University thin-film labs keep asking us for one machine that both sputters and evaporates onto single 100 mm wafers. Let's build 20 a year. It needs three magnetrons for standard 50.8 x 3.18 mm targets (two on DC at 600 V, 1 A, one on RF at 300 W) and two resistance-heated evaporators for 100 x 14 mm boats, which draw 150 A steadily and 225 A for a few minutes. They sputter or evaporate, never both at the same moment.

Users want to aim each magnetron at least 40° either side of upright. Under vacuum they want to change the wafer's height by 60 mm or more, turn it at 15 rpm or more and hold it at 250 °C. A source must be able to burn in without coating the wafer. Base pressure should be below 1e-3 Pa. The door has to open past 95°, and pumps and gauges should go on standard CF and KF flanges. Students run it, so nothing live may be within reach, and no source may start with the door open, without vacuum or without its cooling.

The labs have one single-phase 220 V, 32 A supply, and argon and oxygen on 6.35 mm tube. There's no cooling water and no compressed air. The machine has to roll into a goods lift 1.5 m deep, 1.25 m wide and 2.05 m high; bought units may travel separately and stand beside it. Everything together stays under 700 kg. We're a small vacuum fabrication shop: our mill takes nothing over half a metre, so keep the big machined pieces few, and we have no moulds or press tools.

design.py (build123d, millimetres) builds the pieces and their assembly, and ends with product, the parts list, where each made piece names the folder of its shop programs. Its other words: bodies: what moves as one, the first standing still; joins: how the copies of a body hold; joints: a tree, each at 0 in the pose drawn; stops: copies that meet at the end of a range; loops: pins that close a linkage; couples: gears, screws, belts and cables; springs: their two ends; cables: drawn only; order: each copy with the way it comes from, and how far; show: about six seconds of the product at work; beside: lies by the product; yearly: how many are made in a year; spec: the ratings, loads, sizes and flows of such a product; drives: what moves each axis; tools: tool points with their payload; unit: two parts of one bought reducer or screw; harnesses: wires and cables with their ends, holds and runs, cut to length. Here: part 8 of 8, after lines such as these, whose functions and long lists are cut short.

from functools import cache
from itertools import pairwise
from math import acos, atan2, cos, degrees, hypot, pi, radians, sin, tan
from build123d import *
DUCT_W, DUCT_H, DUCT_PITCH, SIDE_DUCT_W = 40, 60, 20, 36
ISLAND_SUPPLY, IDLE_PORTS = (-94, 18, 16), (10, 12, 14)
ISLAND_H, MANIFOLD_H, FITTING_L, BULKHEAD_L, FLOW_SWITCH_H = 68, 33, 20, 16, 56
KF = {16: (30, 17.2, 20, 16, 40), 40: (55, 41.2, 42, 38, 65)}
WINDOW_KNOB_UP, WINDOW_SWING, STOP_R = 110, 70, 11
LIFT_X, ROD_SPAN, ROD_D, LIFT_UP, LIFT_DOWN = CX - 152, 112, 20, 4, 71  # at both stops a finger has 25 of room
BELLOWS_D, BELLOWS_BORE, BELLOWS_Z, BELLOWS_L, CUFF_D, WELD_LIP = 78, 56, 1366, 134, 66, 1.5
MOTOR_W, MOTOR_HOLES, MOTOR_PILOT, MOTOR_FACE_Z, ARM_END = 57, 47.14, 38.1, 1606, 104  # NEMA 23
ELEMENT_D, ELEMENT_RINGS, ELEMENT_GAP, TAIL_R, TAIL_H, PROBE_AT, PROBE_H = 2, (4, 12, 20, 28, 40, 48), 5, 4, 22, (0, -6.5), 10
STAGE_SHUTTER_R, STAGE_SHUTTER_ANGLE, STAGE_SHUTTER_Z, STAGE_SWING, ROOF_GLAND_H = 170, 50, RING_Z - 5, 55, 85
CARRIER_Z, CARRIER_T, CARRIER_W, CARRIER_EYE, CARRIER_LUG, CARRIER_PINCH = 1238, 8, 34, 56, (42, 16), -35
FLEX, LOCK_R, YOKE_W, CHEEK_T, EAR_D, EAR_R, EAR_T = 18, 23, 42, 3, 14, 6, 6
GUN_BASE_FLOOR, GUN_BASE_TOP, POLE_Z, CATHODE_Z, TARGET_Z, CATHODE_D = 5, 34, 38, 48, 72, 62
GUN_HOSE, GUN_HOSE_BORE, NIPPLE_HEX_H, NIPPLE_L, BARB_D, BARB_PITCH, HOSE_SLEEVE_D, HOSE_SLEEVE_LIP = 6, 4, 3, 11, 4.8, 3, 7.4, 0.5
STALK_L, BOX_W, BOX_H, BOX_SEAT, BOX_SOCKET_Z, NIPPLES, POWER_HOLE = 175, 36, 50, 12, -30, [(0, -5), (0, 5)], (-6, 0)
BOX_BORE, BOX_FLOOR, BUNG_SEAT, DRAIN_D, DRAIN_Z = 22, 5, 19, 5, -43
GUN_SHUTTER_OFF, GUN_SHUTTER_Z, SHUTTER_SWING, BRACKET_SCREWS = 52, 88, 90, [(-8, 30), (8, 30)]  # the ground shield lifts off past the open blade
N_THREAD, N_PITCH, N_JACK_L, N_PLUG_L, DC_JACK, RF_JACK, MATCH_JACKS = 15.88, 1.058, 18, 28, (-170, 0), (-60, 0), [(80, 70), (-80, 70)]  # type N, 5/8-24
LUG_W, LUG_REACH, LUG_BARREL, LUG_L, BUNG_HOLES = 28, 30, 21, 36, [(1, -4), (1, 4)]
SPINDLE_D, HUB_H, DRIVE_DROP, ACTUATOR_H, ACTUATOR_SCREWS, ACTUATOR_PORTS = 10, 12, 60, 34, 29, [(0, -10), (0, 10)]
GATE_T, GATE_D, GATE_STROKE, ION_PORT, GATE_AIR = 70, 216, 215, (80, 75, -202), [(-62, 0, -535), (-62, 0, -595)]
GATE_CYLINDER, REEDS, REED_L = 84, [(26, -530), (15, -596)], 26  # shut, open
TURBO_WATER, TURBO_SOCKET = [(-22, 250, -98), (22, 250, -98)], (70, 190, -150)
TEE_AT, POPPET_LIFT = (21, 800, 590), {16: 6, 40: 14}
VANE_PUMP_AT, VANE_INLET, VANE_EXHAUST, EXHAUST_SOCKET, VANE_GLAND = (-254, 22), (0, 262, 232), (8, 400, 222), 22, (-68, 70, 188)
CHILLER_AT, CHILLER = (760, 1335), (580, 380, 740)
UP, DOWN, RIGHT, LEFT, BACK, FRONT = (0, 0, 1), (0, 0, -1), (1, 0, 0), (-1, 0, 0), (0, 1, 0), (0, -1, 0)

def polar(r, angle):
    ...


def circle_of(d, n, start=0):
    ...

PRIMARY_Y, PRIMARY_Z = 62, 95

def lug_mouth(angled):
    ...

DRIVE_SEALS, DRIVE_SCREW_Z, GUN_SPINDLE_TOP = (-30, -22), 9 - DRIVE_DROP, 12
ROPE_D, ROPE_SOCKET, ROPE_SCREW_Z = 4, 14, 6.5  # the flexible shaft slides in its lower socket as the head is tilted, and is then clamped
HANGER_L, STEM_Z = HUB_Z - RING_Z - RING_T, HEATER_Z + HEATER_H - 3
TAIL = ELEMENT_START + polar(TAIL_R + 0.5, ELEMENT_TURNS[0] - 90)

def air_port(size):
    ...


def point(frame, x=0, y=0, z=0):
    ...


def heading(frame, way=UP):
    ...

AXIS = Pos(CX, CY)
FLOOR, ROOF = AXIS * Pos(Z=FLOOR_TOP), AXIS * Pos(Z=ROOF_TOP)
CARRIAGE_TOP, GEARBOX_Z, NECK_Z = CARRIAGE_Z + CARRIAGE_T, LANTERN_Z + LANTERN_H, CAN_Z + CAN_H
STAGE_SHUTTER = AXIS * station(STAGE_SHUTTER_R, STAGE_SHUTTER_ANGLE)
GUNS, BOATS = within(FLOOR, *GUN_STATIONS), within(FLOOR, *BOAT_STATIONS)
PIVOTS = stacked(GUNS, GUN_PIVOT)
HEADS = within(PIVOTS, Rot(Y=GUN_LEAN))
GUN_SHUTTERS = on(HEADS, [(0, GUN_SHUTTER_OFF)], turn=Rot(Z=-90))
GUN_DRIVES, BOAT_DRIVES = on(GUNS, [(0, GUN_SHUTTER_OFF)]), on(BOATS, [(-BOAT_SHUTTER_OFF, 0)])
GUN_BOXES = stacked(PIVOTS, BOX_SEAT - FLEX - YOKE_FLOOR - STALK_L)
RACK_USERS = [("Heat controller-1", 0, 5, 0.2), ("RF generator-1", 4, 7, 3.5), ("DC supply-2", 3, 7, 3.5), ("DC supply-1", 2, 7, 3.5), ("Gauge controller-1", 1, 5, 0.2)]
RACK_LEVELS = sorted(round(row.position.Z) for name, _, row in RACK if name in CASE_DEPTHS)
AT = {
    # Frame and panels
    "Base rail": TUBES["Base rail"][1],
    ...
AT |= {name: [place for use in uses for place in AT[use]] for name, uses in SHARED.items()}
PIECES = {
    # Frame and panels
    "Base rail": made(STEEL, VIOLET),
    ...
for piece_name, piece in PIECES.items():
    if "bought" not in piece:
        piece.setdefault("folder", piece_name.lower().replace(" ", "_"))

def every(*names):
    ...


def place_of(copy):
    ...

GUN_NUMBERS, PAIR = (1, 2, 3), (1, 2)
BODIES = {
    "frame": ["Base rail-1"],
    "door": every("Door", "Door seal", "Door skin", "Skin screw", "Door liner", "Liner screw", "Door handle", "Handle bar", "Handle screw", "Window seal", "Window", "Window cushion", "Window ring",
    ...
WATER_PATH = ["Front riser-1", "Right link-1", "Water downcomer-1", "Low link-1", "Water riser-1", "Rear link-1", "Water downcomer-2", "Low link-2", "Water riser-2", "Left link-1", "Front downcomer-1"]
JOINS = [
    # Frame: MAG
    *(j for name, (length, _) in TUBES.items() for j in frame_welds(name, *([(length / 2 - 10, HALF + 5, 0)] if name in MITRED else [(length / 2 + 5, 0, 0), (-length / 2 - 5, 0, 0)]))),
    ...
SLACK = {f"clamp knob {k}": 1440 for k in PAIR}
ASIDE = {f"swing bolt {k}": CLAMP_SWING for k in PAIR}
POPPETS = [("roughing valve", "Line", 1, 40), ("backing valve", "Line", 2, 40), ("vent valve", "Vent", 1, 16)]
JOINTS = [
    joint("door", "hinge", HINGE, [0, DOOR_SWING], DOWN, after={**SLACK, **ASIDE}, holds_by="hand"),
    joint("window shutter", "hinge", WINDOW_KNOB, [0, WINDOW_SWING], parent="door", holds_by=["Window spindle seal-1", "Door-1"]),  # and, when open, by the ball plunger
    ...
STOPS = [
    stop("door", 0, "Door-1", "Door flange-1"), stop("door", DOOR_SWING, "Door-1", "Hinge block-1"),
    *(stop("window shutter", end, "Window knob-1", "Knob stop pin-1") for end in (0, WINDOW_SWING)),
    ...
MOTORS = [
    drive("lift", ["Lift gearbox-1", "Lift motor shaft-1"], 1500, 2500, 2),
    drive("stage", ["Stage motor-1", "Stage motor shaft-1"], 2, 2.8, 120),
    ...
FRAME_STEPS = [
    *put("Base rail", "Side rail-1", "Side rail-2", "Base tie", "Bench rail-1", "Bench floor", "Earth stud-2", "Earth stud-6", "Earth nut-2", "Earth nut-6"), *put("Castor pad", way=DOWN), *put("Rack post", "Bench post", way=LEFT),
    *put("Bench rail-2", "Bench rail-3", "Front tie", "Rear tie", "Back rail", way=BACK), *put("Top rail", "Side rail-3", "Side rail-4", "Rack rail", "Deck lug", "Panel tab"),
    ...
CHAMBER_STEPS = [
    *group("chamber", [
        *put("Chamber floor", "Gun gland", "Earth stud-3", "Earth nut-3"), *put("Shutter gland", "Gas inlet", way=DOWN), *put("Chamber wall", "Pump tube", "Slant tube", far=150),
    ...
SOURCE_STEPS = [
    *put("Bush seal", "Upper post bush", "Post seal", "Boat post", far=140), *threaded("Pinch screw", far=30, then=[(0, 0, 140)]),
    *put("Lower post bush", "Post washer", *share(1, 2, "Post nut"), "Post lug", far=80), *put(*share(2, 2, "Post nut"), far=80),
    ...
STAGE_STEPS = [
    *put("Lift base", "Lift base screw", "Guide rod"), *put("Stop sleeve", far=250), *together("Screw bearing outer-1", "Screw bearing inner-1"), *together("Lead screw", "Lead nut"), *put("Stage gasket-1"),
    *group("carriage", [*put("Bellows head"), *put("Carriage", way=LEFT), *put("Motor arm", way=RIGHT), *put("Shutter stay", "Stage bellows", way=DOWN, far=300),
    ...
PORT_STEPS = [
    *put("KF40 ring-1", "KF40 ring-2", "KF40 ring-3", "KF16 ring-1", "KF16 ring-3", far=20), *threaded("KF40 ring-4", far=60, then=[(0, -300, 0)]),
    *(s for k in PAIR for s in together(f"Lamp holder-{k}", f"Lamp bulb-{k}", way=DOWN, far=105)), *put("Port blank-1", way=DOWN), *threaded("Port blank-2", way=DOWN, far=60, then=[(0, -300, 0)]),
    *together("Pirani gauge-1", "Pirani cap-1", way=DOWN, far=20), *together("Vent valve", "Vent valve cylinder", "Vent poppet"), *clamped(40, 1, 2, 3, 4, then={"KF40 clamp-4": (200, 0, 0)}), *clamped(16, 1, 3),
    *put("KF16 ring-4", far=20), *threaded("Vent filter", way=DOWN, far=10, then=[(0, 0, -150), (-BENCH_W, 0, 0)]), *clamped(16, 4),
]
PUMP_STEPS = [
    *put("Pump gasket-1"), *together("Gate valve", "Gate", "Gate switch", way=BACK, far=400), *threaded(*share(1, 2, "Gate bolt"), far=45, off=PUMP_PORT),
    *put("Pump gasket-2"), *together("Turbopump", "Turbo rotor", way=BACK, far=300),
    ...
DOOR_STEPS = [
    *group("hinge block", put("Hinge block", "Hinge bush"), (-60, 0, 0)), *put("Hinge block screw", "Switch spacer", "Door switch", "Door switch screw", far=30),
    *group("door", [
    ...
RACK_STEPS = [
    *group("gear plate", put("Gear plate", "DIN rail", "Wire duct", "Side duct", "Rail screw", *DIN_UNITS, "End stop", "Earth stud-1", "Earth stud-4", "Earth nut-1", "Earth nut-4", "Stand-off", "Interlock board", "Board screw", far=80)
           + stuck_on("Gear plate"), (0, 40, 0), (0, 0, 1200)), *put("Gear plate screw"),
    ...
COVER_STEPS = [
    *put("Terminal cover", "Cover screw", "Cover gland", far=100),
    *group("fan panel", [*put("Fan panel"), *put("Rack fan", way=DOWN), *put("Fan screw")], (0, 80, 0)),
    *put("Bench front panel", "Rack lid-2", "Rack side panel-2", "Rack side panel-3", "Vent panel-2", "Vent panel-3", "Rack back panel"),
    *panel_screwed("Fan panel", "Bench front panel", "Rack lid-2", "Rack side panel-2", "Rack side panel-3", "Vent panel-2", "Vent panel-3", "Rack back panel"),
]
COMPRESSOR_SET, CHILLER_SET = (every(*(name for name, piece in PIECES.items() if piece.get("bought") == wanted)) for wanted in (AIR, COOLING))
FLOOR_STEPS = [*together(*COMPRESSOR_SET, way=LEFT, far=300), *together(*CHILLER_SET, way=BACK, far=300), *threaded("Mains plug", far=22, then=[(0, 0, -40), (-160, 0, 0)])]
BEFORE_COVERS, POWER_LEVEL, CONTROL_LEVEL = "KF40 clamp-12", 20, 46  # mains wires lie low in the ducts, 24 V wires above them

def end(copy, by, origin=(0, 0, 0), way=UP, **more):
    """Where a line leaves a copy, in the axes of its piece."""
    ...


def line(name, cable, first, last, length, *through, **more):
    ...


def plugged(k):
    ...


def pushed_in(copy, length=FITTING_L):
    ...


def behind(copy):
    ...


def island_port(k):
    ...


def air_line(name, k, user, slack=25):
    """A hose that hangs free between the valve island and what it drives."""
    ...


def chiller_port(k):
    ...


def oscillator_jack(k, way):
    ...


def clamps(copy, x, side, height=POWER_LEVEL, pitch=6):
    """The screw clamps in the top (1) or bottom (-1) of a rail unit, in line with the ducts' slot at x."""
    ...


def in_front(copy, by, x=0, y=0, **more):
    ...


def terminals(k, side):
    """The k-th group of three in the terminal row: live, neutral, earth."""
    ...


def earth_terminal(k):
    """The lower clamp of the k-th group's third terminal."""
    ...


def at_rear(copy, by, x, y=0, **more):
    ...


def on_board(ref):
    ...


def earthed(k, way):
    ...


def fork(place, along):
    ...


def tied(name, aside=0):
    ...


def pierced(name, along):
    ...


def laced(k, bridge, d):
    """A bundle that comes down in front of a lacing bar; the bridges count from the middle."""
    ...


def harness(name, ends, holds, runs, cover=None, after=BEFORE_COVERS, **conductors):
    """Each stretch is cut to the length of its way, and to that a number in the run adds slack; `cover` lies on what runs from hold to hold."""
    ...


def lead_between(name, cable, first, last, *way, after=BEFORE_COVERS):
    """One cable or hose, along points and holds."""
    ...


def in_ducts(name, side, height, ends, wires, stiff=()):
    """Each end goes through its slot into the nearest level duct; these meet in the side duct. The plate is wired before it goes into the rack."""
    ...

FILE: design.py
def live_pair(number, size, amps, *stations):
    """Live and neutral from clamp to clamp; a station's name may end in the number of its first pin."""
    pins = [(name, int(first or 1)) for name, _, first in (station.partition(".") for station in stations)]
    return [[f"{net}{number}", f"{a}.{i + k}", f"{b}.{j + k}", f"{size} mm2 {colour}", amps] for (a, i), (b, j) in zip(pins, pins[1:]) for k, (net, colour) in enumerate((("L", "brown"), ("N", "blue")))]


def low_pair(size, amps, *stations, plus="+24V"):
    return [[{"L0": plus, "N0": "GND"}[net], a, b, wire.replace("brown", "red").replace("blue", "black"), load] for net, a, b, wire, load in live_pair(0, size, amps, *stations)]


def signals(first, last, *nets, colour="white"):
    (a, i), (b, j) = (station.split(".") for station in (first, last))
    return [[net, f"{a}.{int(i) + k}", f"{b}.{int(j) + k}", f"0.75 mm2 {'black' if net == 'GND' else colour}", 0.2] for k, net in enumerate(nets)]


def cord(number, amps, first, last):
    return {"kind": CORD["kind"], "d": CORD["d"], "from": first, "to": last,
            "cores": [[f"L{number}", "1", "1", "brown", amps], [f"N{number}", "2", "2", "blue", amps], ["PE", "3", "3", "green-yellow", 0]]}


def control_cable(first, last, *nets, size=0.34, amps=0.1, jacket="PUR"):
    return {"kind": f"{len(nets)}x{size} grey {jacket} flex cable", "d": 4.7 if size < 0.5 else 5.8, "from": first, "to": last,
            "cores": [[net, str(k + 1), str(k + 1), colour, amps] for k, (net, colour) in enumerate(zip(nets, ("brown", "blue", "black")))]}


def ready_made(cable, *pairs):
    return [{**cable, "from": a, "to": b} for a, b in pairs]


CORD = {"kind": "3x1.5 mains cable", "d": 7.1, "amps": 3.5}
HOSE_10, HOSE_8, HOSE_6, HOSE_4 = ({"kind": f"blue PU hose {d}x{bore}", "d": d} for d, bore in ((10, 8), (8, 5), (6, 4), (4, 2.5)))
EXHAUST_HOSE = {"kind": "white braided PVC hose 25x19", "d": 25}
AIR_USERS = {"open": end("Gate valve-1", "fitting", GATE_AIR[0], LEFT), "shut": end("Gate valve-1", "fitting", GATE_AIR[1], LEFT),
             **{name: end(f"Line valve cylinder-{k}", "fitting", air_port(40).origin, LEFT) for k, name in zip(PAIR, ("roughing", "backing"))}}
GAUGE_HEADS = {"chamber": end("Pirani cap-1", "lead", (0, 0, 32)), "foreline": end("Pirani cap-2", "lead", (0, 0, 32)), "ion": end("Ion gauge cap-1", "lead", (0, 0, 42))}
STEPPERS = {"lift": end("Lift motor-1", "lead", (0, MOTOR_W / 2, 30), BACK), "stage": end("Stage motor-1", "lead", (0, MOTOR_W / 2, -35), BACK)}
HARNESSES = [
    {"name": "Mains cord", "after": BEFORE_COVERS,
     "ends": {"wall": {"by": "open", "at": [1150, 1080, 7], "out": LEFT}, "rail": terminals(12, "front")},
     "holds": {"gland": {"by": "Mains gland-1", "at": point(place_of("Mains gland-1"), z=8), "along": RIGHT}},
     "runs": [["wall", 1270, [800, 1075, 6], [660, 1050, 90], [625, 960, 400], [620, 938, 650], "gland", 420, [800, 925, 660], [912, 800, 540], "rail"]],
     "cables": [{"kind": "3x6 mains cable", "d": 13, "from": "wall", "to": "rail",
                 "cores": [["L", "1", "1", "brown", 30.5], ["N", "2", "2", "blue", 30.5], ["PE", "3", "3", "green-yellow", 0]]}]},
    line("Chiller cord", {**CORD, "amps": 6}, plugged(1), end("Chiller-1", "lead", (-CHILLER[0] / 2, -145, 50), LEFT), 1040,
         (135, 752, 505), (165, 750, 400), (175, 790, 160), (210, 900, 124), (270, 1030, 122), (330, 1130, 20), (410, 1190, 40)),
    line("Compressor cord", CORD, plugged(2), end("Pressure switch-1", "lead", (28, 0, 60), RIGHT), 540, (105, 755, 405), (60, 790, 260), (-40, 840, 200), (-150, 853, 245)),
    line("Pump cord", CORD, plugged(3), end("Vane pump-1", "lead", VANE_GLAND, LEFT), 1330,
         (105, 755, 305), (50, 745, 170), (-30, 700, 110), (-110, 580, 5), (-200, 495, 5), (-330, 470, 5), (-360, 300, 5), (-365, 140, 40), (-360, 92, 160)),
    line("Air feed", HOSE_8, end("Air regulator-1", "fitting", (0, 38, 22), BACK), pushed_in("Air bulkhead-1", BULKHEAD_L), 860,
         (-335, 725, 160), (-335, 740, 50), (-280, 735, 6), (-150, 720, 6), (-125, 600, 25), (-125, 470, 110), (-70, 415, 165)),
    line("Water feed", HOSE_10, chiller_port(1), pushed_in("Bulkhead union-1", BULKHEAD_L), 1420,
         (380, 1230, 330), (290, 1200, 60), (150, 1150, 6), (-10, 1070, 6), (-50, 900, 6), (-55, 720, 6), (-80, 590, 110), (-55, 539, 165)),
    line("Water return", HOSE_10, chiller_port(0), pushed_in("Bulkhead union-2", BULKHEAD_L), 1550,
         (380, 1350, 330), (270, 1290, 60), (130, 1200, 6), (-35, 1090, 6), (-75, 900, 6), (-80, 680, 15), (-100, 530, 110), (-60, 475, 165)),
    lead_between("Manifold feed", HOSE_10, behind("Bulkhead union-1"), pushed_in("Main fitting-1"), (72, 528, 185), (95, 485, 260), (120, 447, 305), (165, 438, 295), (185, 438, 235)),
    lead_between("Manifold return", HOSE_10, pushed_in("Main fitting-2"), behind("Bulkhead union-2"), (153, 438, 228), (128, 434, 262), (94, 438, 252), (78, 457, 207), (60, 472, 174)),
    line("Island air", HOSE_8, behind("Air bulkhead-1"), end("Valve island-1", "fitting", ISLAND_SUPPLY, LEFT), 165, (85, 385, 148), after=BEFORE_COVERS),
    line("Pump exhaust", EXHAUST_HOSE, end("Vane pump-1", "fitting", Vector(VANE_EXHAUST) - (0, 0, EXHAUST_SOCKET)), {"by": "open", "at": [1330, 1110, 13], "out": LEFT}, 2100,
         (-228, 440, 300), (-165, 500, 310), (-125, 545, 190), (-100, 590, 60), (0, 680, 20), (400, 980, 13), (700, 1105, 13), (1000, 1112, 13)),
    # One water branch cools the turbopump and then the chamber wall
    line("Turbo water", HOSE_8, pushed_in("Manifold fitting-4"), end("Turbopump-1", "fitting", TURBO_WATER[0], BACK), 1490,
         (197, 548, 222), (225, 580, 240), (270, 592, 230), (400, 580, 200), (440, 610, 163), (440, 690, 161), (420, 900, 200), (330, 1040, 550), (284, 1060, 850), after=BEFORE_COVERS),
    lead_between("Wall water", HOSE_8, end("Turbopump-1", "fitting", TURBO_WATER[1], BACK), pushed_in("Wall fitting-1"),
                 (350, 1060, 880), (450, 1030, 820), (580, 800, 730), (630, 670, 716), tied("wall rear"), tied("wall front"), (640, 290, 725), (648, 225, 780), (630, 197, 815)),
    lead_between("Wall return", HOSE_8, pushed_in("Wall fitting-2"), pushed_in("Manifold fitting-3"), (-20, 195, 795), (-15, 215, 735), (12, 300, 716), tied("return front"), tied("return rear"),
                 (42, 650, 712), (32, 672, 670), (22, 661, 610), tied("return high"), (45, 660, 450), (45, 660, 415), tied("return low"), (35, 685, 250), (90, 725, 175), (140, 700, 165), pierced("wall", FRONT),
                 (144, 620, 167), (116, 594, 187), (96, 574, 228), (104, 555, 266), (136, 544, 268), (154, 542, 230)),
    line("Turbo cable", {"kind": "turbopump motor cable", "d": 10, "amps": 8}, end("Turbopump-1", "M23", TURBO_SOCKET, DOWN), end("Turbo controller-1", "M23", (0, -65, 85), FRONT), 1050,
         (385, 940, 640), (480, 850, 420), (630, 780, 359), (760, 780, 359), (890, 745, 470), after=BEFORE_COVERS),

    {"name": "Valve air", "after": BEFORE_COVERS,
     "ends": {**AIR_USERS, **{f"{name} valve": island_port(k) for name, k in zip(AIR_USERS, (16, 17, 15, 13))}},
     "holds": {"inside": {"at": [385, 355, 255], "along": [1, 1, 0]}, "outside": {"at": [290, 790, 170], "along": LEFT}},
     "runs": [*([f"{name} valve", length, "inside"] for name, length in zip(AIR_USERS, (115, 115, 130, 145))),
              {"via": ["inside", 530, [422, 400, 235], [412, 520, 165], [385, 610, 161], [385, 700, 161], "outside"], "cover": "white spiral"},
              ["outside", 390, [200, 770, 250], [190, 730, 420], "open"], ["outside", 300, [215, 775, 250], [208, 730, 365], "shut"],
              ["outside", 1000, [100, 800, 190], [10, 720, 330], [-15, 660, 600], [-15, 585, 830], "roughing"], ["outside", 520, [60, 830, 190], [-40, 805, 330], "backing"]],
     "cables": [{**HOSE_6, "from": f"{name} valve", "to": name} for name in AIR_USERS]},
    *(air_line(f"Shutter air {2 * k + j + 1}", 2 * k + j, end(f"Actuator-{n}", "fitting", (*port, -ACTUATOR_H - 12), DOWN))
      for k, n in enumerate((2, 5, 1, 3, 4)) for j, port in enumerate(ACTUATOR_PORTS)),
    air_line("Vent air", 11, end("Vent valve cylinder-1", "fitting", air_port(16).origin, LEFT), slack=70),
    harness("Motor cables", {**STEPPERS, **{f"{name} driver": in_front(f"Stepper driver-{k}", "pluggable 5.08 4", keyed=f"coding pin {k}") | {"row": UP} for k, name in zip(PAIR, STEPPERS)}},
            {"bar": laced(2, -7, 13), **{name: tied(name) for name in ("motor roof", "lift roof", "lift base", "lift top")},
             "gland": {"tie": "Roof gland-1", **fork(point(ROOF * Pos(*polar(STAGE_SHUTTER_R, STAGE_SHUTTER_ANGLE)), 0, -19, 45), UP)}},
            [*([f"{name} driver", (x, 800, 920), (834, 848, 850), "bar"] for name, x in zip(STEPPERS, (875, 837))),
             ["bar", (825, 845, 660), (800, 800, 590), (730, 786, 562), (660, 786, 564), (560, 700, 800), (420, 620, 1180), (340, 570, 1300), "motor roof"],
             *({"via": via} for via in (["motor roof", (300, 425, 1303), "lift roof", (165, 352, 1297), "lift base", "lift top"], ["motor roof", (350, 420, 1296), (395, 395, 1298), "gland"])),
             ["lift top", (154, 365, 1710), "lift"], ["gland", (445, 385, 1390), (490, 395, 1480), (455, 370, 1565), 12, "stage"]], "grey spiral",
            cables=ready_made({"kind": "4x0.5 screened flex cable", "d": 5.5, "amps": 2}, *((f"{name} driver", name) for name in STEPPERS))),
    {"name": "Gauge cables", "after": BEFORE_COVERS,
     "ends": {**GAUGE_HEADS, **{f"{name} input": end("Gauge controller-1", f"M12 {pins}", (x, 0, -260), DOWN) for name, x, pins in zip(GAUGE_HEADS, (-150, -110, -70), (4, 5, 8))}},
     "holds": {"inside": fork((860, 500, 960), DOWN), "bar": laced(1, -6, 12), "outside": fork((590, 780, 620), (-1, 0, 1))},
     "runs": [*([f"{name} input", 270, "inside"] for name in GAUGE_HEADS),
              {"via": ["inside", 176, "bar", 1115, [860, 510, 400], [850, 640, 310], [830, 720, 380], [800, 765, 520], [730, 780, 556], [660, 780, 558], "outside"], "cover": "grey spiral"},
              ["outside", 460, [560, 730, 760], [640, 620, 890], "chamber"], ["outside", 910, [500, 830, 850], [450, 900, 1130], [290, 945, 1280], "foreline"],
              ["outside", 370, [480, 860, 710], [410, 925, 770], "ion"]],
     "cables": [{"kind": "screened gauge cable", "d": 5, "amps": 1.5, "from": f"{name} input", "to": name} for name in GAUGE_HEADS]},
]

# Terminal groups: 0 heat controller, 1 gauge controller, 2 and 3 DC supplies, 4 RF generator, 5 stage heater, 6 and 7 boat transformers,
# 8 pump outlet, 9 service outlets, 10 from and 11 to the main breaker, 12 mains cord
# Breakers: Q1 guns and heater, Q2 outlets, Q3 boats, Q4 turbopump, Q5 heater, Q6 controls and lamps
BREAKERS = list(zip(every("Branch breaker", "Small breaker"), range(-180, 60, 2 * DUCT_PITCH)))
CONTACTORS = list(zip(every("Contactor", "Boat selector"), (60, 100, 160)))
MAINS_ENDS = {**{f"Q{k + 1} {name}": clamps(copy, x, side) for k, (copy, x) in enumerate(BREAKERS) for name, side in (("in", 1), ("out", -1))},
              **{f"K{k + 1} {name}": clamps(copy, x, side) for k, (copy, x) in enumerate(CONTACTORS) for name, side in (("in", -1), ("out", 1))},
              **{f"X{k}": terminals(k, 1) for k in range(13)}, "supply": clamps("Control supply-1", -160, -1, pitch=5), "turbo": clamps("Turbo controller-1", 0, 1, pitch=5),
              "lamp supply": clamps("Lamp supply-1", -80, 1, pitch=5),
              **{f"{key} {name}": clamps(copy, x, side) for key, copy, x in (("thyristor", "Thyristor controller-1", -140), ("relay", "Heater relay-1", -40)) for name, side in (("in", 1), ("out", -1))}}
MAINS_WIRES = [
    *live_pair("", 10, 30.5, "X12", "X11"), *live_pair(0, 10, 30.5, "X10", "Q1 in"), *live_pair(0, 6, 25.7, "Q1 in", "Q2 in"), *live_pair(0, 6, 14.2, "Q2 in", "Q3 in"), *live_pair(0, 6, 6.2, "Q3 in", "Q4 in", "Q6 in"),
    *live_pair(1, 2.5, 11.5, "Q2 out", "K1 in", "X9"), *live_pair(6, 2.5, 3, "K1 out", "X8"),
    *live_pair(2, 4, 12.8, "Q1 out", "K2 in"), *live_pair(7, 2.5, 10.5, "K2 out", "X2", "X3", "X4"), *live_pair(7, 2.5, 2.3, "K2 out", "Q5 in"),
    *live_pair(12, 2.5, 8, "Q3 out", "K2 in.3"), *live_pair(13, 2.5, 8, "K2 out.3", "thyristor in"),
    *live_pair(8, 2.5, 8, "thyristor out", "K3 in"), *live_pair(9, 2.5, 8, "K3 out", "X6"), *live_pair(10, 2.5, 8, "K3 out.3", "X7"),
    *live_pair(3, 2.5, 3.5, "Q4 out", "turbo"), *live_pair(5, 2.5, 2.7, "Q6 out", "lamp supply", "supply", "X1", "X0"),
    ["L4", "Q5 out.1", "relay in.1", "2.5 mm2 brown", 2.3], ["L11", "relay out.1", "X5.1", "2.5 mm2 brown", 2.3], ["N4", "Q5 out.2", "X5.2", "2.5 mm2 blue", 2.3],
    *(["PE", f"X{k}.3", f"{user}.3", "2.5 mm2 green-yellow", 0] for k, user in ((12, "turbo"), (1, "supply"), (3, "lamp supply"))),
]
CONTROL_ENDS = {"board": on_board("J1"), **{name: clamps(copy, x, side, CONTROL_LEVEL, 3.5) for name, copy, x, side in (
    ("supply a", "Control supply-1", -160, 1), ("supply b", "Control supply-1", -140, 1), ("PLC", "PLC-1", -100, 1), ("coils", "PLC-1", -20, 1), ("lamps", "PLC-1", 0, 1),
    ("interlock", "PLC-1", -100, -1), ("analogue", "PLC-1", -80, -1), ("serial", "PLC-1", -40, -1), ("axis 1", "PLC-1", -20, -1), ("axis 2", "PLC-1", 20, -1),
    ("lamp relay", "Lamp relay-1", 40, 1), ("driver 1", "Stepper driver-1", 80, 1), ("driver 2", "Stepper driver-2", 140, 1), ("steps 1", "Stepper driver-1", 80, -1),
    ("steps 2", "Stepper driver-2", 140, -1), ("monitor", "Thickness monitor-1", 180, 1), ("monitor bus", "Thickness monitor-1", 180, -1),
    ("thyristor", "Thyristor controller-1", -120, 1), ("turbo bus", "Turbo controller-1", 120, 1), ("stop relay", "Stop relay-1", 180, 1),
    ("lamp supply", "Lamp supply-1", -80, -1), ("lamp power", "Lamp relay-1", 40, -1),
    *((f"K{k + 1}", copy, x, -1) for k, (copy, x) in enumerate(CONTACTORS)))}}
CONTROL_WIRES = [
    *low_pair(1.5, 2.5, "supply a", "PLC"), *low_pair(1.5, 0.3, "supply a", "monitor", "board"), *low_pair(1.5, 0.1, "supply b", "lamp relay"),
    *low_pair(1.5, 8.4, "lamp supply", "lamp power", plus="BAKE"),
    *low_pair(1.5, 3, "supply b", "stop relay"), *low_pair(1.5, 3, "stop relay.3", "driver 2", "driver 1", "PLC.3", plus="DRIVES"),
    *signals("coils.1", "K1.1", "PUMP", "GND"), *signals("coils.3", "K3.1", "BOAT", "GND"), *signals("lamps.1", "lamp relay.3", "LAMP1", "LAMP2"),
    *signals("interlock.1", "board.3", "ENABLE", "DOOR_OK", "VACUUM_OK", "WATER_OK", colour="orange"), *signals("board.7", "K2.1", "SOURCES", "GND", colour="orange"),
    *signals("analogue.1", "thyristor.1", "POWER", "GND"), *(wire for k in PAIR for wire in signals(f"axis {k}.1", f"steps {k}.1", f"STEP{k}", f"DIR{k}", "GND")),
    *signals("serial.1", "turbo bus.1", "A", "B", colour="violet"), *signals("turbo bus.1", "monitor bus.1", "A", "B", colour="violet"),
]
PANEL_WIRING = [
    in_ducts("Mains wiring", 0, POWER_LEVEL, MAINS_ENDS, MAINS_WIRES, stiff=("X10", "X11")), in_ducts("Control wiring", 1, CONTROL_LEVEL, CONTROL_ENDS, CONTROL_WIRES),
    harness("Main switch", {"X10": terminals(10, "front"), "X11": terminals(11, "front"),
                            **{name: end("Main breaker-1", "ferrule", (0, y, -62), DOWN, row=BACK, pitch=18) for name, y in (("line", 25), ("load", -25))}},
            {"row": fork((942, 770, 545), BACK), "switch": fork((830, 893, 691), LEFT)},
            [["X10", "row"], ["X11", "row"], ["row", (942, 840, 590), (900, 885, 680), "switch"], ["switch", "line"], ["switch", "load"]], "ties",
            wires=live_pair("", 10, 30.5, "X11", "line") + live_pair(0, 10, 30.5, "load", "X10")),
    harness("Earth bonds", {**{f"PE{k}": earth_terminal(k) for k in (10, 11, 12)}, "plate": earthed(1, UP), "frame": earthed(2, RIGHT), "chamber": earthed(3, BACK)},
            {"row": fork((926, 664, 440), DOWN), "floor": tied("earth floor"), "split": fork((745, 570, 126), LEFT),
             "post": tied("earth post"), "sill": tied("earth sill")},
            [*([f"PE{k}", "row"] for k in (10, 11, 12)), ["row", 3, "plate"], ["row", (926, 664, 340), (900, 620, 180), (860, 578, 131), "floor", "split", "frame"],
             ["split", (718, 590, 170), "post", (712, 590, 540), (705, 420, 650), "sill", (670, 180, 665), (500, 190, 672), (445, 185, 688), "chamber"]],
            wires=[["PE", f"PE{k}.1", f"{stud}.1", "6 mm2 green-yellow", 0] for k, stud in ((12, "plate"), (11, "frame"), (10, "chamber"))]),
    *(harness(name, {"frame": earthed(k, LEFT), "panel": earthed(k + 1, DOWN)}, {}, [["frame", *way, "panel"]], wires=[["PE", "frame.1", "panel.1", "6 mm2 green-yellow", 0]])
      for name, k, way in (("Mains panel bond", 4, [(730, 662, 384), (702, 702, 416)]), ("Rear panel bond", 6, [(620, 598, 131), (603, 630, 162)]))),
]

DATA, CRYSTAL_COAX = {"kind": "grey Cat5e patch cable", "d": 5.5}, {"kind": "grey coax RG58", "d": 5}
PLC_PORTS = {name: in_front("PLC-1", by, x, y, keyed=f"label {name}") for y, ports in (
    (14, (("fan port", "pluggable 3.81 2", -63), ("screen port", "pluggable 5.08 2", -45), ("network", "RJ45", -9),
          *((f"remote {k}", "RJ45", 18 * k - 9) for k in range(1, 5)), ("gate port 1", "pluggable 3.81 2", -27))),
    (-12, (("valves", "D-sub 15", -54), ("gas 1", "RJ45", -20), ("gas 2", "RJ45", -2), ("gate port 2", "pluggable 3.81 2", 20),
           ("limit port 1", "pluggable 3.81 3", 40), ("limit port 2", "pluggable 3.81 3", 60)))) for name, by, x in ports}
RACK_PORTS, STOP_LOOPS = list(PLC_PORTS)[:7], {"button port": 12, "cut-out port": -12}
FLOW_CONTACTS = {f"flow {k + 1}": end(copy, "ferrule", (-26, 0, 20), LEFT, row=BACK, pitch=5) for k, copy in enumerate(every("Flow switch"))}
FLOW_CHAIN = zip(("FUSED", "FLOW1", "FLOW2", "FLOW3", "WATER"), ["flow.1", *(f"{name}.2" for name in FLOW_CONTACTS)], [*(f"{name}.1" for name in FLOW_CONTACTS), "flow.2"])  # the contacts lie in series
FIELD_CABLES = [
    harness("Rack power", {**{f"X{k}": terminals(k, -1) for k in range(5)}, **{copy: at_rear(copy, "C13", 170, keyed=f"label {copy}") for copy, *_ in RACK_USERS}},
            {"row": tied("rack row"), **{f"level {k}": tied(f"power {k}") for k in range(5)}},
            [*([f"X{k}", "row"] for k in range(5)), ["row", (1112, 690, 300), (1120, 690, 225), (1130, 630, 200), (1138, 585, 250), (1142, 605, 335), *(f"level {k}" for k in range(5))],
             *([f"level {k}", (1142, 615, max(z - 25, 440)), (1142, 560, max(z, 440)), copy] for k, (z, (copy, *_)) in enumerate(zip(RACK_LEVELS, RACK_USERS)))], "ties",
            cables=[cord(net, amps, f"X{k}", copy) for copy, k, net, amps in RACK_USERS]),
    harness("Bench power", {**{f"X{k}": terminals(k, -1) for k in range(6, 10)}, **{f"T{k}": end(f"Boat transformer-{k}", "ferrule", (0, PRIMARY_Y, PRIMARY_Z), BACK, row=RIGHT, pitch=8) for k in PAIR},
                            **{f"outlet {k}": end(f"Outlet-{k}", "ferrule", way=DOWN, row=RIGHT, pitch=6) for k in GUN_NUMBERS}},
            {"row": tied("bench row"), "post": tied("bench post"),
             **{name: fork((x, 600, 300), LEFT) for name, x in (("right", 640), ("left", 370))}, "outlets": fork((200, 560, 330), LEFT)},
            [*([f"X{k}", "row"] for k in range(6, 10)), ["row", (995, 655, 320), (930, 620, 280), (800, 600, 295), "post", "right", "left", (280, 580, 310), "outlets"],
             ["right", (590, 603, 270), (570, 595, 222), "T2"], ["left", (320, 603, 270), (300, 595, 222), "T1"],
             *(["outlets", (140, 555, z - 10), (115, 590, z), f"outlet {k}"] for k, z in zip(GUN_NUMBERS, (531, 431, 331)))], "ties",
            cables=[cord(9, 8, "X6", "T1"), cord(10, 8, "X7", "T2"), cord(6, 3, "X8", "outlet 3"), cord(1, 6, "X9", "outlet 1"), cord(1, 2.5, "X9", "outlet 2")]),
    harness("Rack signals", {**{name: PLC_PORTS[name] for name in RACK_PORTS}, "fan": end("Rack fan-1", "lead", (0, -60, -15), FRONT),
                             "screen": end("Touch computer-1", "pluggable 5.08 2", (60, 0, -45), DOWN, row=RIGHT), "screen data": end("Touch computer-1", "RJ45", (20, 0, -45), DOWN, row=RIGHT),
                             "button": end("Power button-1", "solder", (0, 0, -30), DOWN, row=RIGHT, pitch=6),
                             **{copy: at_rear(copy, "RJ45", 60, keyed=f"label {copy}") for copy, *_ in RACK_USERS[1:]}, "set point": at_rear("Gauge controller-1", "pluggable 3.81 2", 20),
                             "heat output": at_rear("Heat controller-1", "pluggable 3.81 2", 60, keyed="coding pin 1"), "vacuum": on_board("J3"), "relay": in_front("Heater relay-1", "ferrule", pitch=8),
                             "cut-out": at_rear("Heat controller-1", "pluggable 3.81 2", 20, keyed="coding pin 2"),
                             **{name: in_front("Stop relay-1", "pluggable 3.81 2", 0, y, keyed=f"label {name}") for name, y in STOP_LOOPS.items()}},
            {"PLC": fork((1020, 810, 1030), UP), "top": fork((1030, 690, 1320), FRONT), "front": fork((1030, 200, 1276), FRONT),
             **{f"level {k}": tied(f"signal {k}") for k in range(5)}, "under": fork((1032, 700, 320), BACK), "board": fork((900, 745, 420), (-1, 0, 1)),
             "stop": fork((785, 815, 660), UP)},
            [*([name, (PLC_PORTS[name]["at"][0], 795, 955), "PLC"] for name in RACK_PORTS), ["PLC", (1000, 880, 1180), (975, 985, 1215), 30, "fan"],
             ["PLC", (1025, 790, 1240), (1030, 745, 1312), "top", (1032, 625, 1290), (1032, 622, 1235), *(f"level {k}" for k in reversed(range(5))), (1032, 625, 370), (1032, 640, 325), "under"],
             ["top", (1030, 450, 1270), "front"], ["front", "screen"], ["front", "screen data"], ["front", (1150, 110, 1276), "button"],
             *([f"level {k}", (1032, 615, z + 20), (1032, 560, z), copy] for k, (z, (copy, *_)) in enumerate(zip(RACK_LEVELS, RACK_USERS)) if k),
             ["level 4", (1015, 615, 1118), (995, 560, 1098), "set point"], ["level 0", (1032, 610, 407), (1032, 560, 387), "heat output"],
             ["under", (1032, 790, 400), (1032, 810, 690), (1032, 795, 728), "relay"], ["under", (1010, 745, 335), (950, 748, 372), "board"],
             ["board", (850, 735, 470), (837, 715, 502), "vacuum"], ["board", (820, 830, 500), (785, 830, 590), "stop"], ["level 0", (1015, 610, 407), (995, 560, 387), "cut-out"],
             *(["stop", (792, 805, 725 + y), name] for name, y in STOP_LOOPS.items())], "ties",
            cables=[control_cable("fan port", "fan", "+24V", "GND", amps=0.2), control_cable("screen port", "screen", "+24V", "GND", size=0.75, amps=1.3),
                    control_cable("button port", "button", "S11", "S12"), control_cable("cut-out port", "cut-out", "S21", "S22"),
                    control_cable("set point", "vacuum", "FUSED", "VACUUM"), control_cable("heat output", "relay", "HEAT", "GND"),
                    *ready_made(DATA, ("network", "screen data"), *((f"remote {k}", copy) for k, (copy, *_) in enumerate(RACK_USERS) if k))]),
    harness("Bench signals", {**{name: PLC_PORTS[name] for name in ("valves", "gas 1", "gas 2")}, "water": on_board("J4"), "flow": {"by": "strip", **fork((100, 396, 127), BACK)}, **FLOW_CONTACTS,
                              "island": end("Valve island-1", "D-sub 15", (76, 0, 18), RIGHT, row=BACK), **{f"MFC {k}": end(f"Flow controller-{k}", "RJ45", (38, 0, 105), RIGHT, row=BACK, keyed=f"label gas {k}") for k in PAIR}},
            {"PLC": laced(2, 5, 13), "tie": tied("flow"), "rear": tied("signal rear"), "floor": tied("signal floor"), "bench": tied("signal bench"),
             "gas": fork((352, 280, 190), FRONT), "switches": fork((100, 452, 135), BACK), **{name: tied(name) for name in ("flow rear", "flow front")}},
            [*([name, (PLC_PORTS[name]["at"][0], 820, 912), (1075, 850, 850), "PLC"] for name in ("valves", "gas 1", "gas 2")),
             ["PLC", (1090, 870, 500), (1060, 850, 190), (1045, 800, 134), "rear", (1020, 500, 127), (930, 385, 127), "floor", (710, 360, 130), "bench"],
             ["water", (811, 715, 500), (811, 715, 400), (870, 660, 220), (892, 580, 140), "flow rear", "flow front", (880, 388, 127), "floor"], ["bench", (430, 335, 137), "island"],
             ["bench", (440, 345, 160), (365, 328, 185), "gas"], ["gas", (340, 215, 220), "MFC 1"], ["gas", (352, 200, 200), (335, 148, 222), "MFC 2"],
             ["bench", (420, 385, 127), "tie", (240, 378, 125), (200, 366, 124), (150, 365, 124), (112, 369, 125), "flow"], ["flow", 8, "flow 1"], ["flow", "switches"],
             *(["switches", 8, name] for name in list(FLOW_CONTACTS)[1:])], "ties",
            wires=[[net, first, last, "0.34 mm2 orange", 0.1] for net, first, last in FLOW_CHAIN],
            cables=[control_cable("flow", "water", "FUSED", "WATER"), *ready_made({"kind": "15-core grey control cable", "d": 7, "amps": 0.8}, ("valves", "island")),
                    *ready_made(DATA, *((f"gas {k}", f"MFC {k}") for k in PAIR))]),
    harness("Chamber cables", {"door port": on_board("J2"), "door": end("Door switch-1", "lead", (0, -6, 4), FRONT),
                               **{name: spot for k in PAIR for name, spot in (
                                   (f"limit port {k}", PLC_PORTS[f"limit port {k}"]), (f"limit {k}", end(f"Limit switch-{k}", "lead", (7, 5, 4), RIGHT)),
                                   (f"lamp port {k}", in_front("Lamp relay-1", "ferrule", 0, 20 * k - 30, pitch=6)), (f"lamp {k}", end(f"Lamp holder-{k}", "lead", (0, -9, -16), FRONT)),
                                   (f"gate port {k}", PLC_PORTS[f"gate port {k}"]), (f"gate {k}", end(f"Gate switch-{k}", "lead", (0, -REED_L / 2, 4.5), FRONT)),
                                   (f"crystal port {k}", in_front("Thickness monitor-1", "BNC", 0, 24 * k - 36, keyed=f"label {k}")),
                                   (f"crystal {k}", oscillator_jack(k, LEFT)))}},
            {"inside": laced(2, -5, 19), "grommet": fork((760, 787, 377), LEFT), "outside": fork((660, 787, 377), LEFT), "cylinder": fork((310, 725, 325), LEFT),
             **{name: tied(name) for name in ("low", "high", "roof", "right", "middle", "left", "deck 1", "deck 2", "lamp roof", "rim", "limits")}},
            [*([f"{name} port {k}", (PLC_PORTS[f"{name} port {k}"]["at"][0], 790, 915), (895, 845, 860), "inside"] for name in ("limit", "gate") for k in PAIR),
             *([f"lamp port {k}", (926, 790, 900 + 20 * k), (885, 845, 875), "inside"] for k in PAIR), *([f"crystal port {k}", (802, 800, 894 + 24 * k), (870, 850, 880), "inside"] for k in PAIR),
             ["inside", (880, 850, 500), (850, 815, 395), "grommet", "outside", (615, 770, 395), (615, 740, 460), (660, 695, 620), (676, 662, 730), "low", "high", (655, 610, 1260), (560, 510, 1301), "roof"],
             ["outside", (590, 785, 365), (480, 755, 320), (380, 728, 320), "cylinder"], ["cylinder", (262, 705, 335), (255, 699, 400), "gate 1"], ["cylinder", (266, 713, 338), "gate 2"],
             ["door port", (863, 720, 500), (850, 770, 420), (810, 787, 380), "grommet"], ["low", (672, 610, 835), (668, 550, 740), "deck 1", "deck 2", (660, 215, 716), (600, 150, 765), "door"],
             ["high", (640, 590, 1200), (550, 510, 1170), "lamp 2"], ["roof", (455, 440, 1300), (400, 478, 1312), (330, 505, 1314), "lamp roof", (200, 480, 1298), "rim", (85, 490, 1298), (70, 503, 1200), "lamp 1"],
             ["roof", (478, 400, 1300), "right", (480, 240, 1300), "middle", "left"], ["right", "crystal 2"], ["left", (240, 218, 1301), "crystal 1"],
             {"via": ["left", (205, 228, 1300), (162, 242, 1330), "limits"]}, ["limits", (170, 246, 1398), (189, 252, 1415), (180, 253, 1434), "limit 1"],
             ["limits", (160, 238, 1430), (190, 248, 1498), (184, 253, 1530), "limit 2"]], "grey spiral",
            cables=[control_cable("door", "door port", "FUSED", "GND", "DOOR"), *(control_cable(f"limit port {k}", f"limit {k}", "+24V", "GND", f"LIMIT{k}") for k in PAIR),
                    *(control_cable(f"gate port {k}", f"gate {k}", "+24V", net) for k, net in zip(PAIR, ("GATE_SHUT", "GATE_OPEN"))),
                    *(control_cable(f"lamp port {k}", f"lamp {k}", f"BAKE{k}", "GND", size=0.75, amps=4.2, jacket="silicone") for k in PAIR), *ready_made(CRYSTAL_COAX, *((f"crystal port {k}", f"crystal {k}") for k in PAIR))]),
    *(lead_between(f"Crystal lead {k}", CRYSTAL_COAX, oscillator_jack(k, RIGHT), end(f"Thickness sensor-{k}", "BNC", (0, -9, 42), keyed=f"label {k}"), *way)
      for k, way in zip(PAIR, ([(68, 125, 1335), (100, 118, 1400), (180, 135, 1452), (222, 151, 1440)], [(506, 82, 1335), (480, 100, 1405), (425, 132, 1452), (388, 151, 1440)]))),
]


def heater_pins(by, z, way):
    return end("Heater feedthrough-1", by, (0, 0, z), way, pins={str(k + 1): point(place_of("Heater feedthrough-1"), x, y, z) for k, (x, y) in enumerate(circle_of(18, 4))})


# The thin pair is type K wire; in vacuum all four are bare, in alumina beads, and the thick pair is nickel
HEATER_CORES = [("L11", "1 mm2", "brown", 2.3), ("N4", "1 mm2", "blue", 2.3), ("TC+", "0.5 mm2", "green", 0), ("TC-", "0.5 mm2", "white", 0)]


def heater_wires(first, power, probe):
    pins = [f"{power}.1", f"{power}.2", *(f"{probe}.{k + 2 * (probe == power)}" for k in PAIR)]
    return [[net, f"{first}.{k + 1}", pin, f"{size} PTFE {colour}", amps] for k, (pin, (net, size, colour, amps)) in enumerate(zip(pins, HEATER_CORES))]


def gun_lines(k, first_fitting):
    """The power lead and two water tubes go from the cathode through bellows and stalk to the box, and the tubes on to the manifold."""
    pivot, box = PIVOTS[k - 1], GUN_BOXES[k - 1]

    def down_the_stalk(x, y):
        return [point(pivot, x, y, -FLEX - z) for z in range(0, STALK_L, 45)]

    def hose(j):
        n, hole, fitting = 2 * k - 1 + j, BUNG_HOLES[j], pushed_in(f"Gun fitting-{first_fitting + j}")
        return lead_between(f"Gun water {n}", HOSE_6, pushed_in(f"Water nipple-{n}", NIPPLE_HEX_H + HOSE_SLEEVE_LIP), fitting | {"after": BEFORE_COVERS}, *down_the_stalk(hole[0], 0.85 * hole[1]), -4,
                            {"by": f"Box bung-{k}", **fork(point(box, *hole, BOX_FLOOR / 2 - BOX_H), DOWN)}, point(box, *hole, -BOX_H - 50), Vector(*fitting["at"]) + (0, 0, 120), after=f"Hose sleeve-{n}")

    power = harness(f"Gun lead {k}", {"cathode": end(f"Pole plate-{k}", "solder", (*POWER_HOLE, POLE_Z), DOWN), "socket": end(f"Gun socket-{k}", "solder", (0, 1.5, -11), BACK)}, {},
                    [["cathode", *down_the_stalk(-5, 0), -1, "socket"]], after=f"Pole plate-{k}", wires=[[f"CATHODE{k}", "cathode.1", "socket.1", "1.5 mm2 PTFE 1000 V red", 2.5]])
    return [power, hose(0), hose(1)]


def boat_cable(k):
    """The posts count from right to left, the transformers' studs from left to right."""
    head, foot = ({**end(lug, "ferrule", lug_mouth(angled).origin, lug_mouth(angled).z_dir, drawn=lug), "on": copy} for lug, angled, copy in (
        (f"Post lug-{k}", True, f"Boat post-{k}"), (f"Transformer lug-{5 - k}", False, f"Boat transformer-{(6 - k) // 2}")))
    return harness(f"Boat cable {k}", {"post": head, "transformer": foot}, {}, [["post", Vector(*head["at"]) - (0, 0, 80), Vector(*foot["at"]) + (0, 0, 80), -8, "transformer"]],
                   wires=[[f"BOAT{k}", "post.1", "transformer.1", "120 mm2 flex black", 180]])


def head_hose(k):
    return pushed_in(f"Head fitting-{k}")


def sensor_tube(k, side):
    return end(f"Thickness sensor-{k}", "fitting", (12 * side, 0, 86))


def up_to_roof(name, aside):
    """Through the grommet, up behind bench and chamber, and along the roof."""
    def beside(*way):
        return [(x + aside, y, z) for x, y, z in way]

    return [pierced(name, BACK), *beside((144, 685, 155), (105, 712, 190), (80, 690, 310), (75, 662, 600)), tied("crystal rail", aside),
            *beside((80, 650, 760), (152, 530, 920), (157, 525, 1290), (172, 480, 1320)), tied("crystal rear", aside), tied("crystal front", aside)]


def n_plug(k, copy):
    return {**end(f"N plug-{k}", "mould", (0, 0, N_PLUG_L), drawn=f"N plug-{k}"), "on": copy}


DC_COAX, RF_COAX, CLEAR_HOSE = {"kind": "coax RG58", "d": 5, "amps": 1}, {"kind": "coax RG213", "d": 10.3, "amps": 2.5}, {"kind": "grey PU hose 4x2.5", "d": 4}
NECK_LOOP = [point(AXIS, *polar(r, 90 * k), NECK_Z + z) for k, (r, z) in enumerate(((3, 32), (11, 26), (12, 22), (8, 17), (0, 6)))]  # slack, to weld the leads with the feedthrough lifted
SOURCE_LINES = [
    harness("Heater leads", {"pins": heater_pins("weld", -15, DOWN), "element": end("Heating element-1", "weld", (0, TAIL.Y, TAIL_H), row=RIGHT, pitch=round(2 * TAIL.X, 1)),
                             "probe": end("Thermocouple-1", "lead", (0, 0, PROBE_H))}, {"stem": fork(point(AXIS, z=STEM_Z + 12), DOWN)},
            [{"via": ["pins", *NECK_LOOP, "stem"], "cover": "white sleeve"}, ["stem", -1, "element"], ["stem", -1, "probe"]], after="Thermocouple-1", wires=heater_wires("pins", "element", "probe")),
    harness("Heater cable", {"pins": heater_pins("screw", 48, UP), "X5": terminals(5, -1), "probe": at_rear("Heat controller-1", "screw", 100, pitch=8), "strip": {"by": "strip", **fork((1068, 640, 290), FRONT)},
                             "cores": {"by": "strip", "body": "carriage", **fork(point(place_of("Cover gland-1"), z=-12), BACK)}},
            {"gland": {"by": "Cover gland-1", **fork(point(place_of("Cover gland-1"), z=15), BACK)}, "roof": tied("heater roof")},
            [["pins", (306, 290, 1817), "cores", -2, "gland", (308, 360, 1820), (315, 390, 1770), (340, 410, 1450), (365, 440, 1320), 20, "roof", (375, 570, 1297), (450, 620, 1180), (590, 700, 800), (615, 745, 450),
              (660, 770, 381), (760, 770, 381), (880, 780, 310), (1040, 750, 285), "strip"],
             ["strip", (1064, 610, 305), (1056, 660, 335), (1052, 675, 440), "X5"], ["strip", (1072, 560, 300), (1072, 350, 385), "probe"]],
            cables=[{"kind": "4x1 grey silicone flex cable", "d": 6, "from": "cores", "to": "strip",
                     "cores": [[net, str(k + 1), str(k + 1), f"{colour} {size}", amps] for k, (net, size, colour, amps) in enumerate(HEATER_CORES)]}],
            wires=heater_wires("cores", "pins", "pins") + heater_wires("strip", "X5", "probe")),
    *gun_lines(1, 5), *gun_lines(2, 1), *gun_lines(3, 3), *map(boat_cable, range(1, 5)),
    lead_between("DC cable 1", DC_COAX, n_plug(4, "DC supply-1"), n_plug(1, "Gun socket-1"), (802, 510, 950), tied("DC plate"), (780, 610, 580), (700, 590, 560),
                 tied("DC rear"), (330, 570, 610)),
    lead_between("DC cable 2", DC_COAX, n_plug(5, "DC supply-2"), n_plug(2, "Gun socket-2"), (799, 494, 829), laced(1, -9, 5), (790, 505, 600), (740, 300, 560), (660, 60, 620),
                 tied("DC right"), tied("DC left"), (90, 80, 620), (95, 165, 595)),
    lead_between("RF cable", RF_COAX, n_plug(6, "RF generator-1"), n_plug(7, "Matching box-1"), (912, 580, 650), (900, 560, 520), (740, 360, 480), (610, 280, 420)),
    lead_between("RF gun cable", RF_COAX, n_plug(8, "Matching box-1"), n_plug(3, "Gun socket-3"), (440, 265, 370), (550, 165, 480), (535, 158, 580)),
    lead_between("Tuning cable", {"kind": "9-core grey control cable", "d": 6, "amps": 1}, at_rear("RF generator-1", "D-sub 9", 0), end("Matching box-1", "D-sub 9", (130, 60, 80), RIGHT, row=BACK),
                 (972, 560, 655), (965, 540, 330), (850, 330, 215), (760, 265, 200)),
    # One branch cools the four posts in turn, another both crystals
    lead_between("Post feed", HOSE_8, pushed_in("Manifold fitting-2"), head_hose(2), (190, 574, 400), (240, 590, 660), tied("post rear"), (520, 520, 680), tied("post right"),
                 (600, 250, 670), (545, 215, 640), (505, 245, 638)),
    *(lead_between(f"Post link {k}", HOSE_8, head_hose(4 * k - 3), head_hose(4 * k - 1), *(point(BOATS[k - 1], 0, y, z) for y, z in ((42, -165), (0, -185), (-42, -165)))) for k in PAIR),
    lead_between("Boat link", HOSE_8, head_hose(4), head_hose(6), (360, 480, 642), (306, 495, 642), (252, 480, 642)),
    lead_between("Post return", HOSE_8, head_hose(8), pushed_in("Manifold fitting-1"), (110, 250, 638), (80, 245, 590), (70, 330, 480), (130, 545, 340)),
    lead_between("Crystal feed", CLEAR_HOSE, pushed_in("Small fitting-2"), sensor_tube(2, 1), (180, 498, 230), (174, 530, 250), (174, 575, 230), (162, 607, 170), *up_to_roof("feed", 2.1),
                 (300, 205, 1310), (400, 205, 1400), (405, 185, 1450)),
    lead_between("Crystal link", CLEAR_HOSE, sensor_tube(2, -1), sensor_tube(1, 1), (352, 164, 1443), (306, 164, 1435), (260, 164, 1443)),
    lead_between("Crystal return", CLEAR_HOSE, pushed_in("Small fitting-1"), sensor_tube(1, -1), (140, 492, 225), (114, 520, 225), (112, 560, 195), (125, 600, 162), *up_to_roof("return", -2.1),
                 (220, 225, 1315), (210, 205, 1400), (208, 185, 1450)),
]

SOURCE_SHUTTERS = [f"shutter drive {k}" for k in GUN_NUMBERS] + [f"boat shutter {k}" for k in PAIR]
product = {
    "name": "Three-magnetron sputter coater with two thermal evaporators",
    "yearly": 20,
    "pieces": PIECES,
    "bodies": BODIES,
    "joins": JOINS,
    "joints": JOINTS,
    "stops": STOPS,
    "loops": [{"between": ["shutter slider", "carriage"], "at": point(STAGE_SHUTTER, z=CARRIER_Z + CARRIER_T), "axis": UP}],
    "couples": [
        {"follows": "lead screw", "drive": "lift", "ratio": -90, "between": ["Lead screw-1", "Lead nut-1"], "unit": True},
        {"follows": "stage motor", "drive": "stage", "between": ["Motor pulley-1", "Drum pulley-1"], "belt": "Belt-1"},
        *({"follows": f"gun shutter {k}", "drive": f"shutter drive {k}", "ratio": 1, "cable": True} for k in GUN_NUMBERS),
    ],
    "springs": [{"copy": "Stage bellows-1", "from": ["frame", point(AXIS, z=BELLOWS_Z)], "to": ["carriage", point(AXIS, z=BELLOWS_Z + BELLOWS_L)]}],
    # Supplies
    #   220 V 32 A      mains cord, main breaker, six branch breakers
    #   220 V 16 A      three outlets: vane pump (by its contactor), compressor, chiller; a 3x1.5 cord each
    #   220 V 16 A      two poles of the source contactor, held in by the door, vacuum and four water switches: two DC supplies, RF generator, heater's breaker; 12.8 A
    #   220 V 16 A      its other two poles: thyristor controller; 8 A
    #   220 V 6 A       turbo controller, with its motor cable to the turbopump
    #   220 V 6 A       heater relay, switched by the heat controller from the thermocouple: stage heater 500 W
    #   220 V 6 A       control supply, lamp supply, heat controller, gauge controller (a screened cable to each gauge)
    #   24 V 10 A       control supply: PLC with touch computer, flow controllers and rack fan; the lamp relay's coils; thickness monitor with both oscillators;
    #                   interlock board with the door, vacuum and water switches; PLC inputs: two lift switches, two gate switches
    #   24 V 10 A       lamp supply, lamp relay: both bake-out lamps, 8.4 A
    #   24 V 3 A        stop relay, which the button beside the screen and the heat controller's cut-out drop: two stepper drivers with lift and stage motors,
    #                   and the PLC's outputs, so the valve island and all contactors
    #   600 V 1 A       each DC supply to its gun; 13.56 MHz 300 W: RF generator, matching box, third gun; coaxial cables
    #   6 V 300 A       thyristor controller, one transformer at a time, two 120 mm2 cables, two posts and their boat; 180 A without end, 255 A for the minutes at 1800 C
    #   Earth           three earth terminals to a stud each on gear plate, frame and chamber; a strap to each panel that carries mains parts; bare screw seats on the others
    "harnesses": HARNESSES + PANEL_WIRING + FIELD_CABLES + SOURCE_LINES,
    # Flexible shafts of 7x19 wire rope, from the floor spindles to the shutters on the tilting heads; each end goes on into its socket, under a set screw
    "cables": [{"d": ROPE_D, "finish": "stainless steel", "through": [[f"shutter drive {k}", point(GUN_DRIVES[k - 1], z=GUN_SPINDLE_TOP), UP], [f"gun shutter {k}", point(GUN_SHUTTERS[k - 1], z=2), heading(HEADS[k - 1])]]}
               for k in GUN_NUMBERS],
    "beside": COMPRESSOR_SET + CHILLER_SET,
    "drives": MOTORS,
    "tools": [{"on": "Wafer holder-1", "at": point(AT["Wafer"][0]), "payload_kg": 0.5}],
    "order": FRAME_STEPS + CHAMBER_STEPS + SOURCE_STEPS + STAGE_STEPS + DOOR_STEPS + PORT_STEPS + RACK_STEPS + PUMP_STEPS + COVER_STEPS + FLOOR_STEPS,

    "show": [
        {"move": {"vent valve": POPPET_LIFT[16], **SLACK}, "seconds": 0.5},
        {"move": {"vent valve": 0, **ASIDE}, "seconds": 0.4},
        {"move": {"door": 105}, "seconds": 1.2},
        {"move": {"stage shutter": STAGE_SWING, "window shutter": WINDOW_SWING, **{f"gun {k}": 8 for k in GUN_NUMBERS}}, "seconds": 0.7},
        {"move": {"lift": -45, "stage": 180, **{name: SHUTTER_SWING for name in SOURCE_SHUTTERS}}, "seconds": 1.3},
        {"move": {"lift": 0, "stage": 360}, "seconds": 1},
        {"move": {"door": 0}, "seconds": 1},
        {"move": {name: 0 for name in ASIDE}, "seconds": 0.4},
        {"move": {"roughing valve": POPPET_LIFT[40], **{name: 0 for name in SLACK}}, "seconds": 0.4},
        {"move": {"roughing valve": 0, "backing valve": POPPET_LIFT[40], "gate": GATE_STROKE, "turbo rotor": 1440, "stage": 540}, "seconds": 1},
    ],
    "spec": {
        "grams": 590000,
        "volts": 220, "watts": 6700, "mbar": 5e-6, "wafer": 100, "range_c": [20, 300], "rpm": 20, "bar": 3, "bake_c": 120,  # the lamps bake the inner faces, with the water running
        "wetted": every("Cathode", "Pole plate", "Boat post", "Water head", "Dip tube", "Water manifold") + WATER_PATH,
        "vacuum": ["Chamber wall-1", "Chamber floor-1", "Chamber roof-1", "Door flange-1", "Door-1"],
        "meets": ["O2 plasma"],
        "hot": {"Heating element-1": 600, "Heater plate-1": 500, "Heater feedthrough-1": 60, "Boat-1": 1800, "Boat-2": 1800},  # with the wafer at 300
        "loads": [{"joint": "door", "newtons": 60}, {"on": "Bellows head-1", "newtons": 360, "way": DOWN}],  # a hand; the air on the bellows' mean area
        "work": [{"drive": "lift", "by": "motor", "out": "lift", "travel": LIFT_UP + LIFT_DOWN, "newtons": 360, "rated": 1500}],
        "flows": [
            {"of": "water", "bar": 3, "in": point(place_of("Wall fitting-1"), z=10), "out": point(place_of("Wall fitting-2"), z=10), "bore": 5},
            {"of": "water", "bar": 3, "in": point(place_of("Water nipple-1"), z=3), "out": point(place_of("Water nipple-2"), z=3), "bore": 2},
            {"of": "water", "bar": 3, "in": point(place_of("Head fitting-1"), z=10), "out": point(place_of("Head fitting-2"), z=10), "bore": 1.5},
            {"of": "argon", "bar": 2, "in": point(place_of("Gas bulkhead-1"), z=10), "out": point(place_of("Gas inlet-1")), "bore": 4},
            *({"of": "air", "bar": 1, "in": point(place_of(f"{kind} valve-{k}"), z=5), "out": point(place_of(f"{kind} valve-{k}"), KF[size][4] - 5, 0, KF[size][4]),
               "open": {name: POPPET_LIFT[size]}, "shut": {name: 0}} for name, kind, k, size in POPPETS),
        ],
        "mates": [[copy, name, point(place_of(copy)), heading(place_of(copy))] for copy, name in (
            ("Pump flange-1", "CF200 flange"), ("Slant flange-1", "CF100 flange"), ("Stage port-1", "CF63 flange"), ("Sensor port-1", "CF40 flange"),
            ("Service port-1", "KF40 flange"), ("Spare port-1", "KF40 flange"), ("Side port-1", "KF40 flange"), ("Vent pipe-1", "KF16 flange"), ("Gauge port-1", "KF16 flange"),
        )] + [["Wafer holder-1", "wafer pocket 100"], ["Target ring-1", "gun seat 50.8", point(AT["Target"][0]), heading(HEADS[0])]],
    },
}
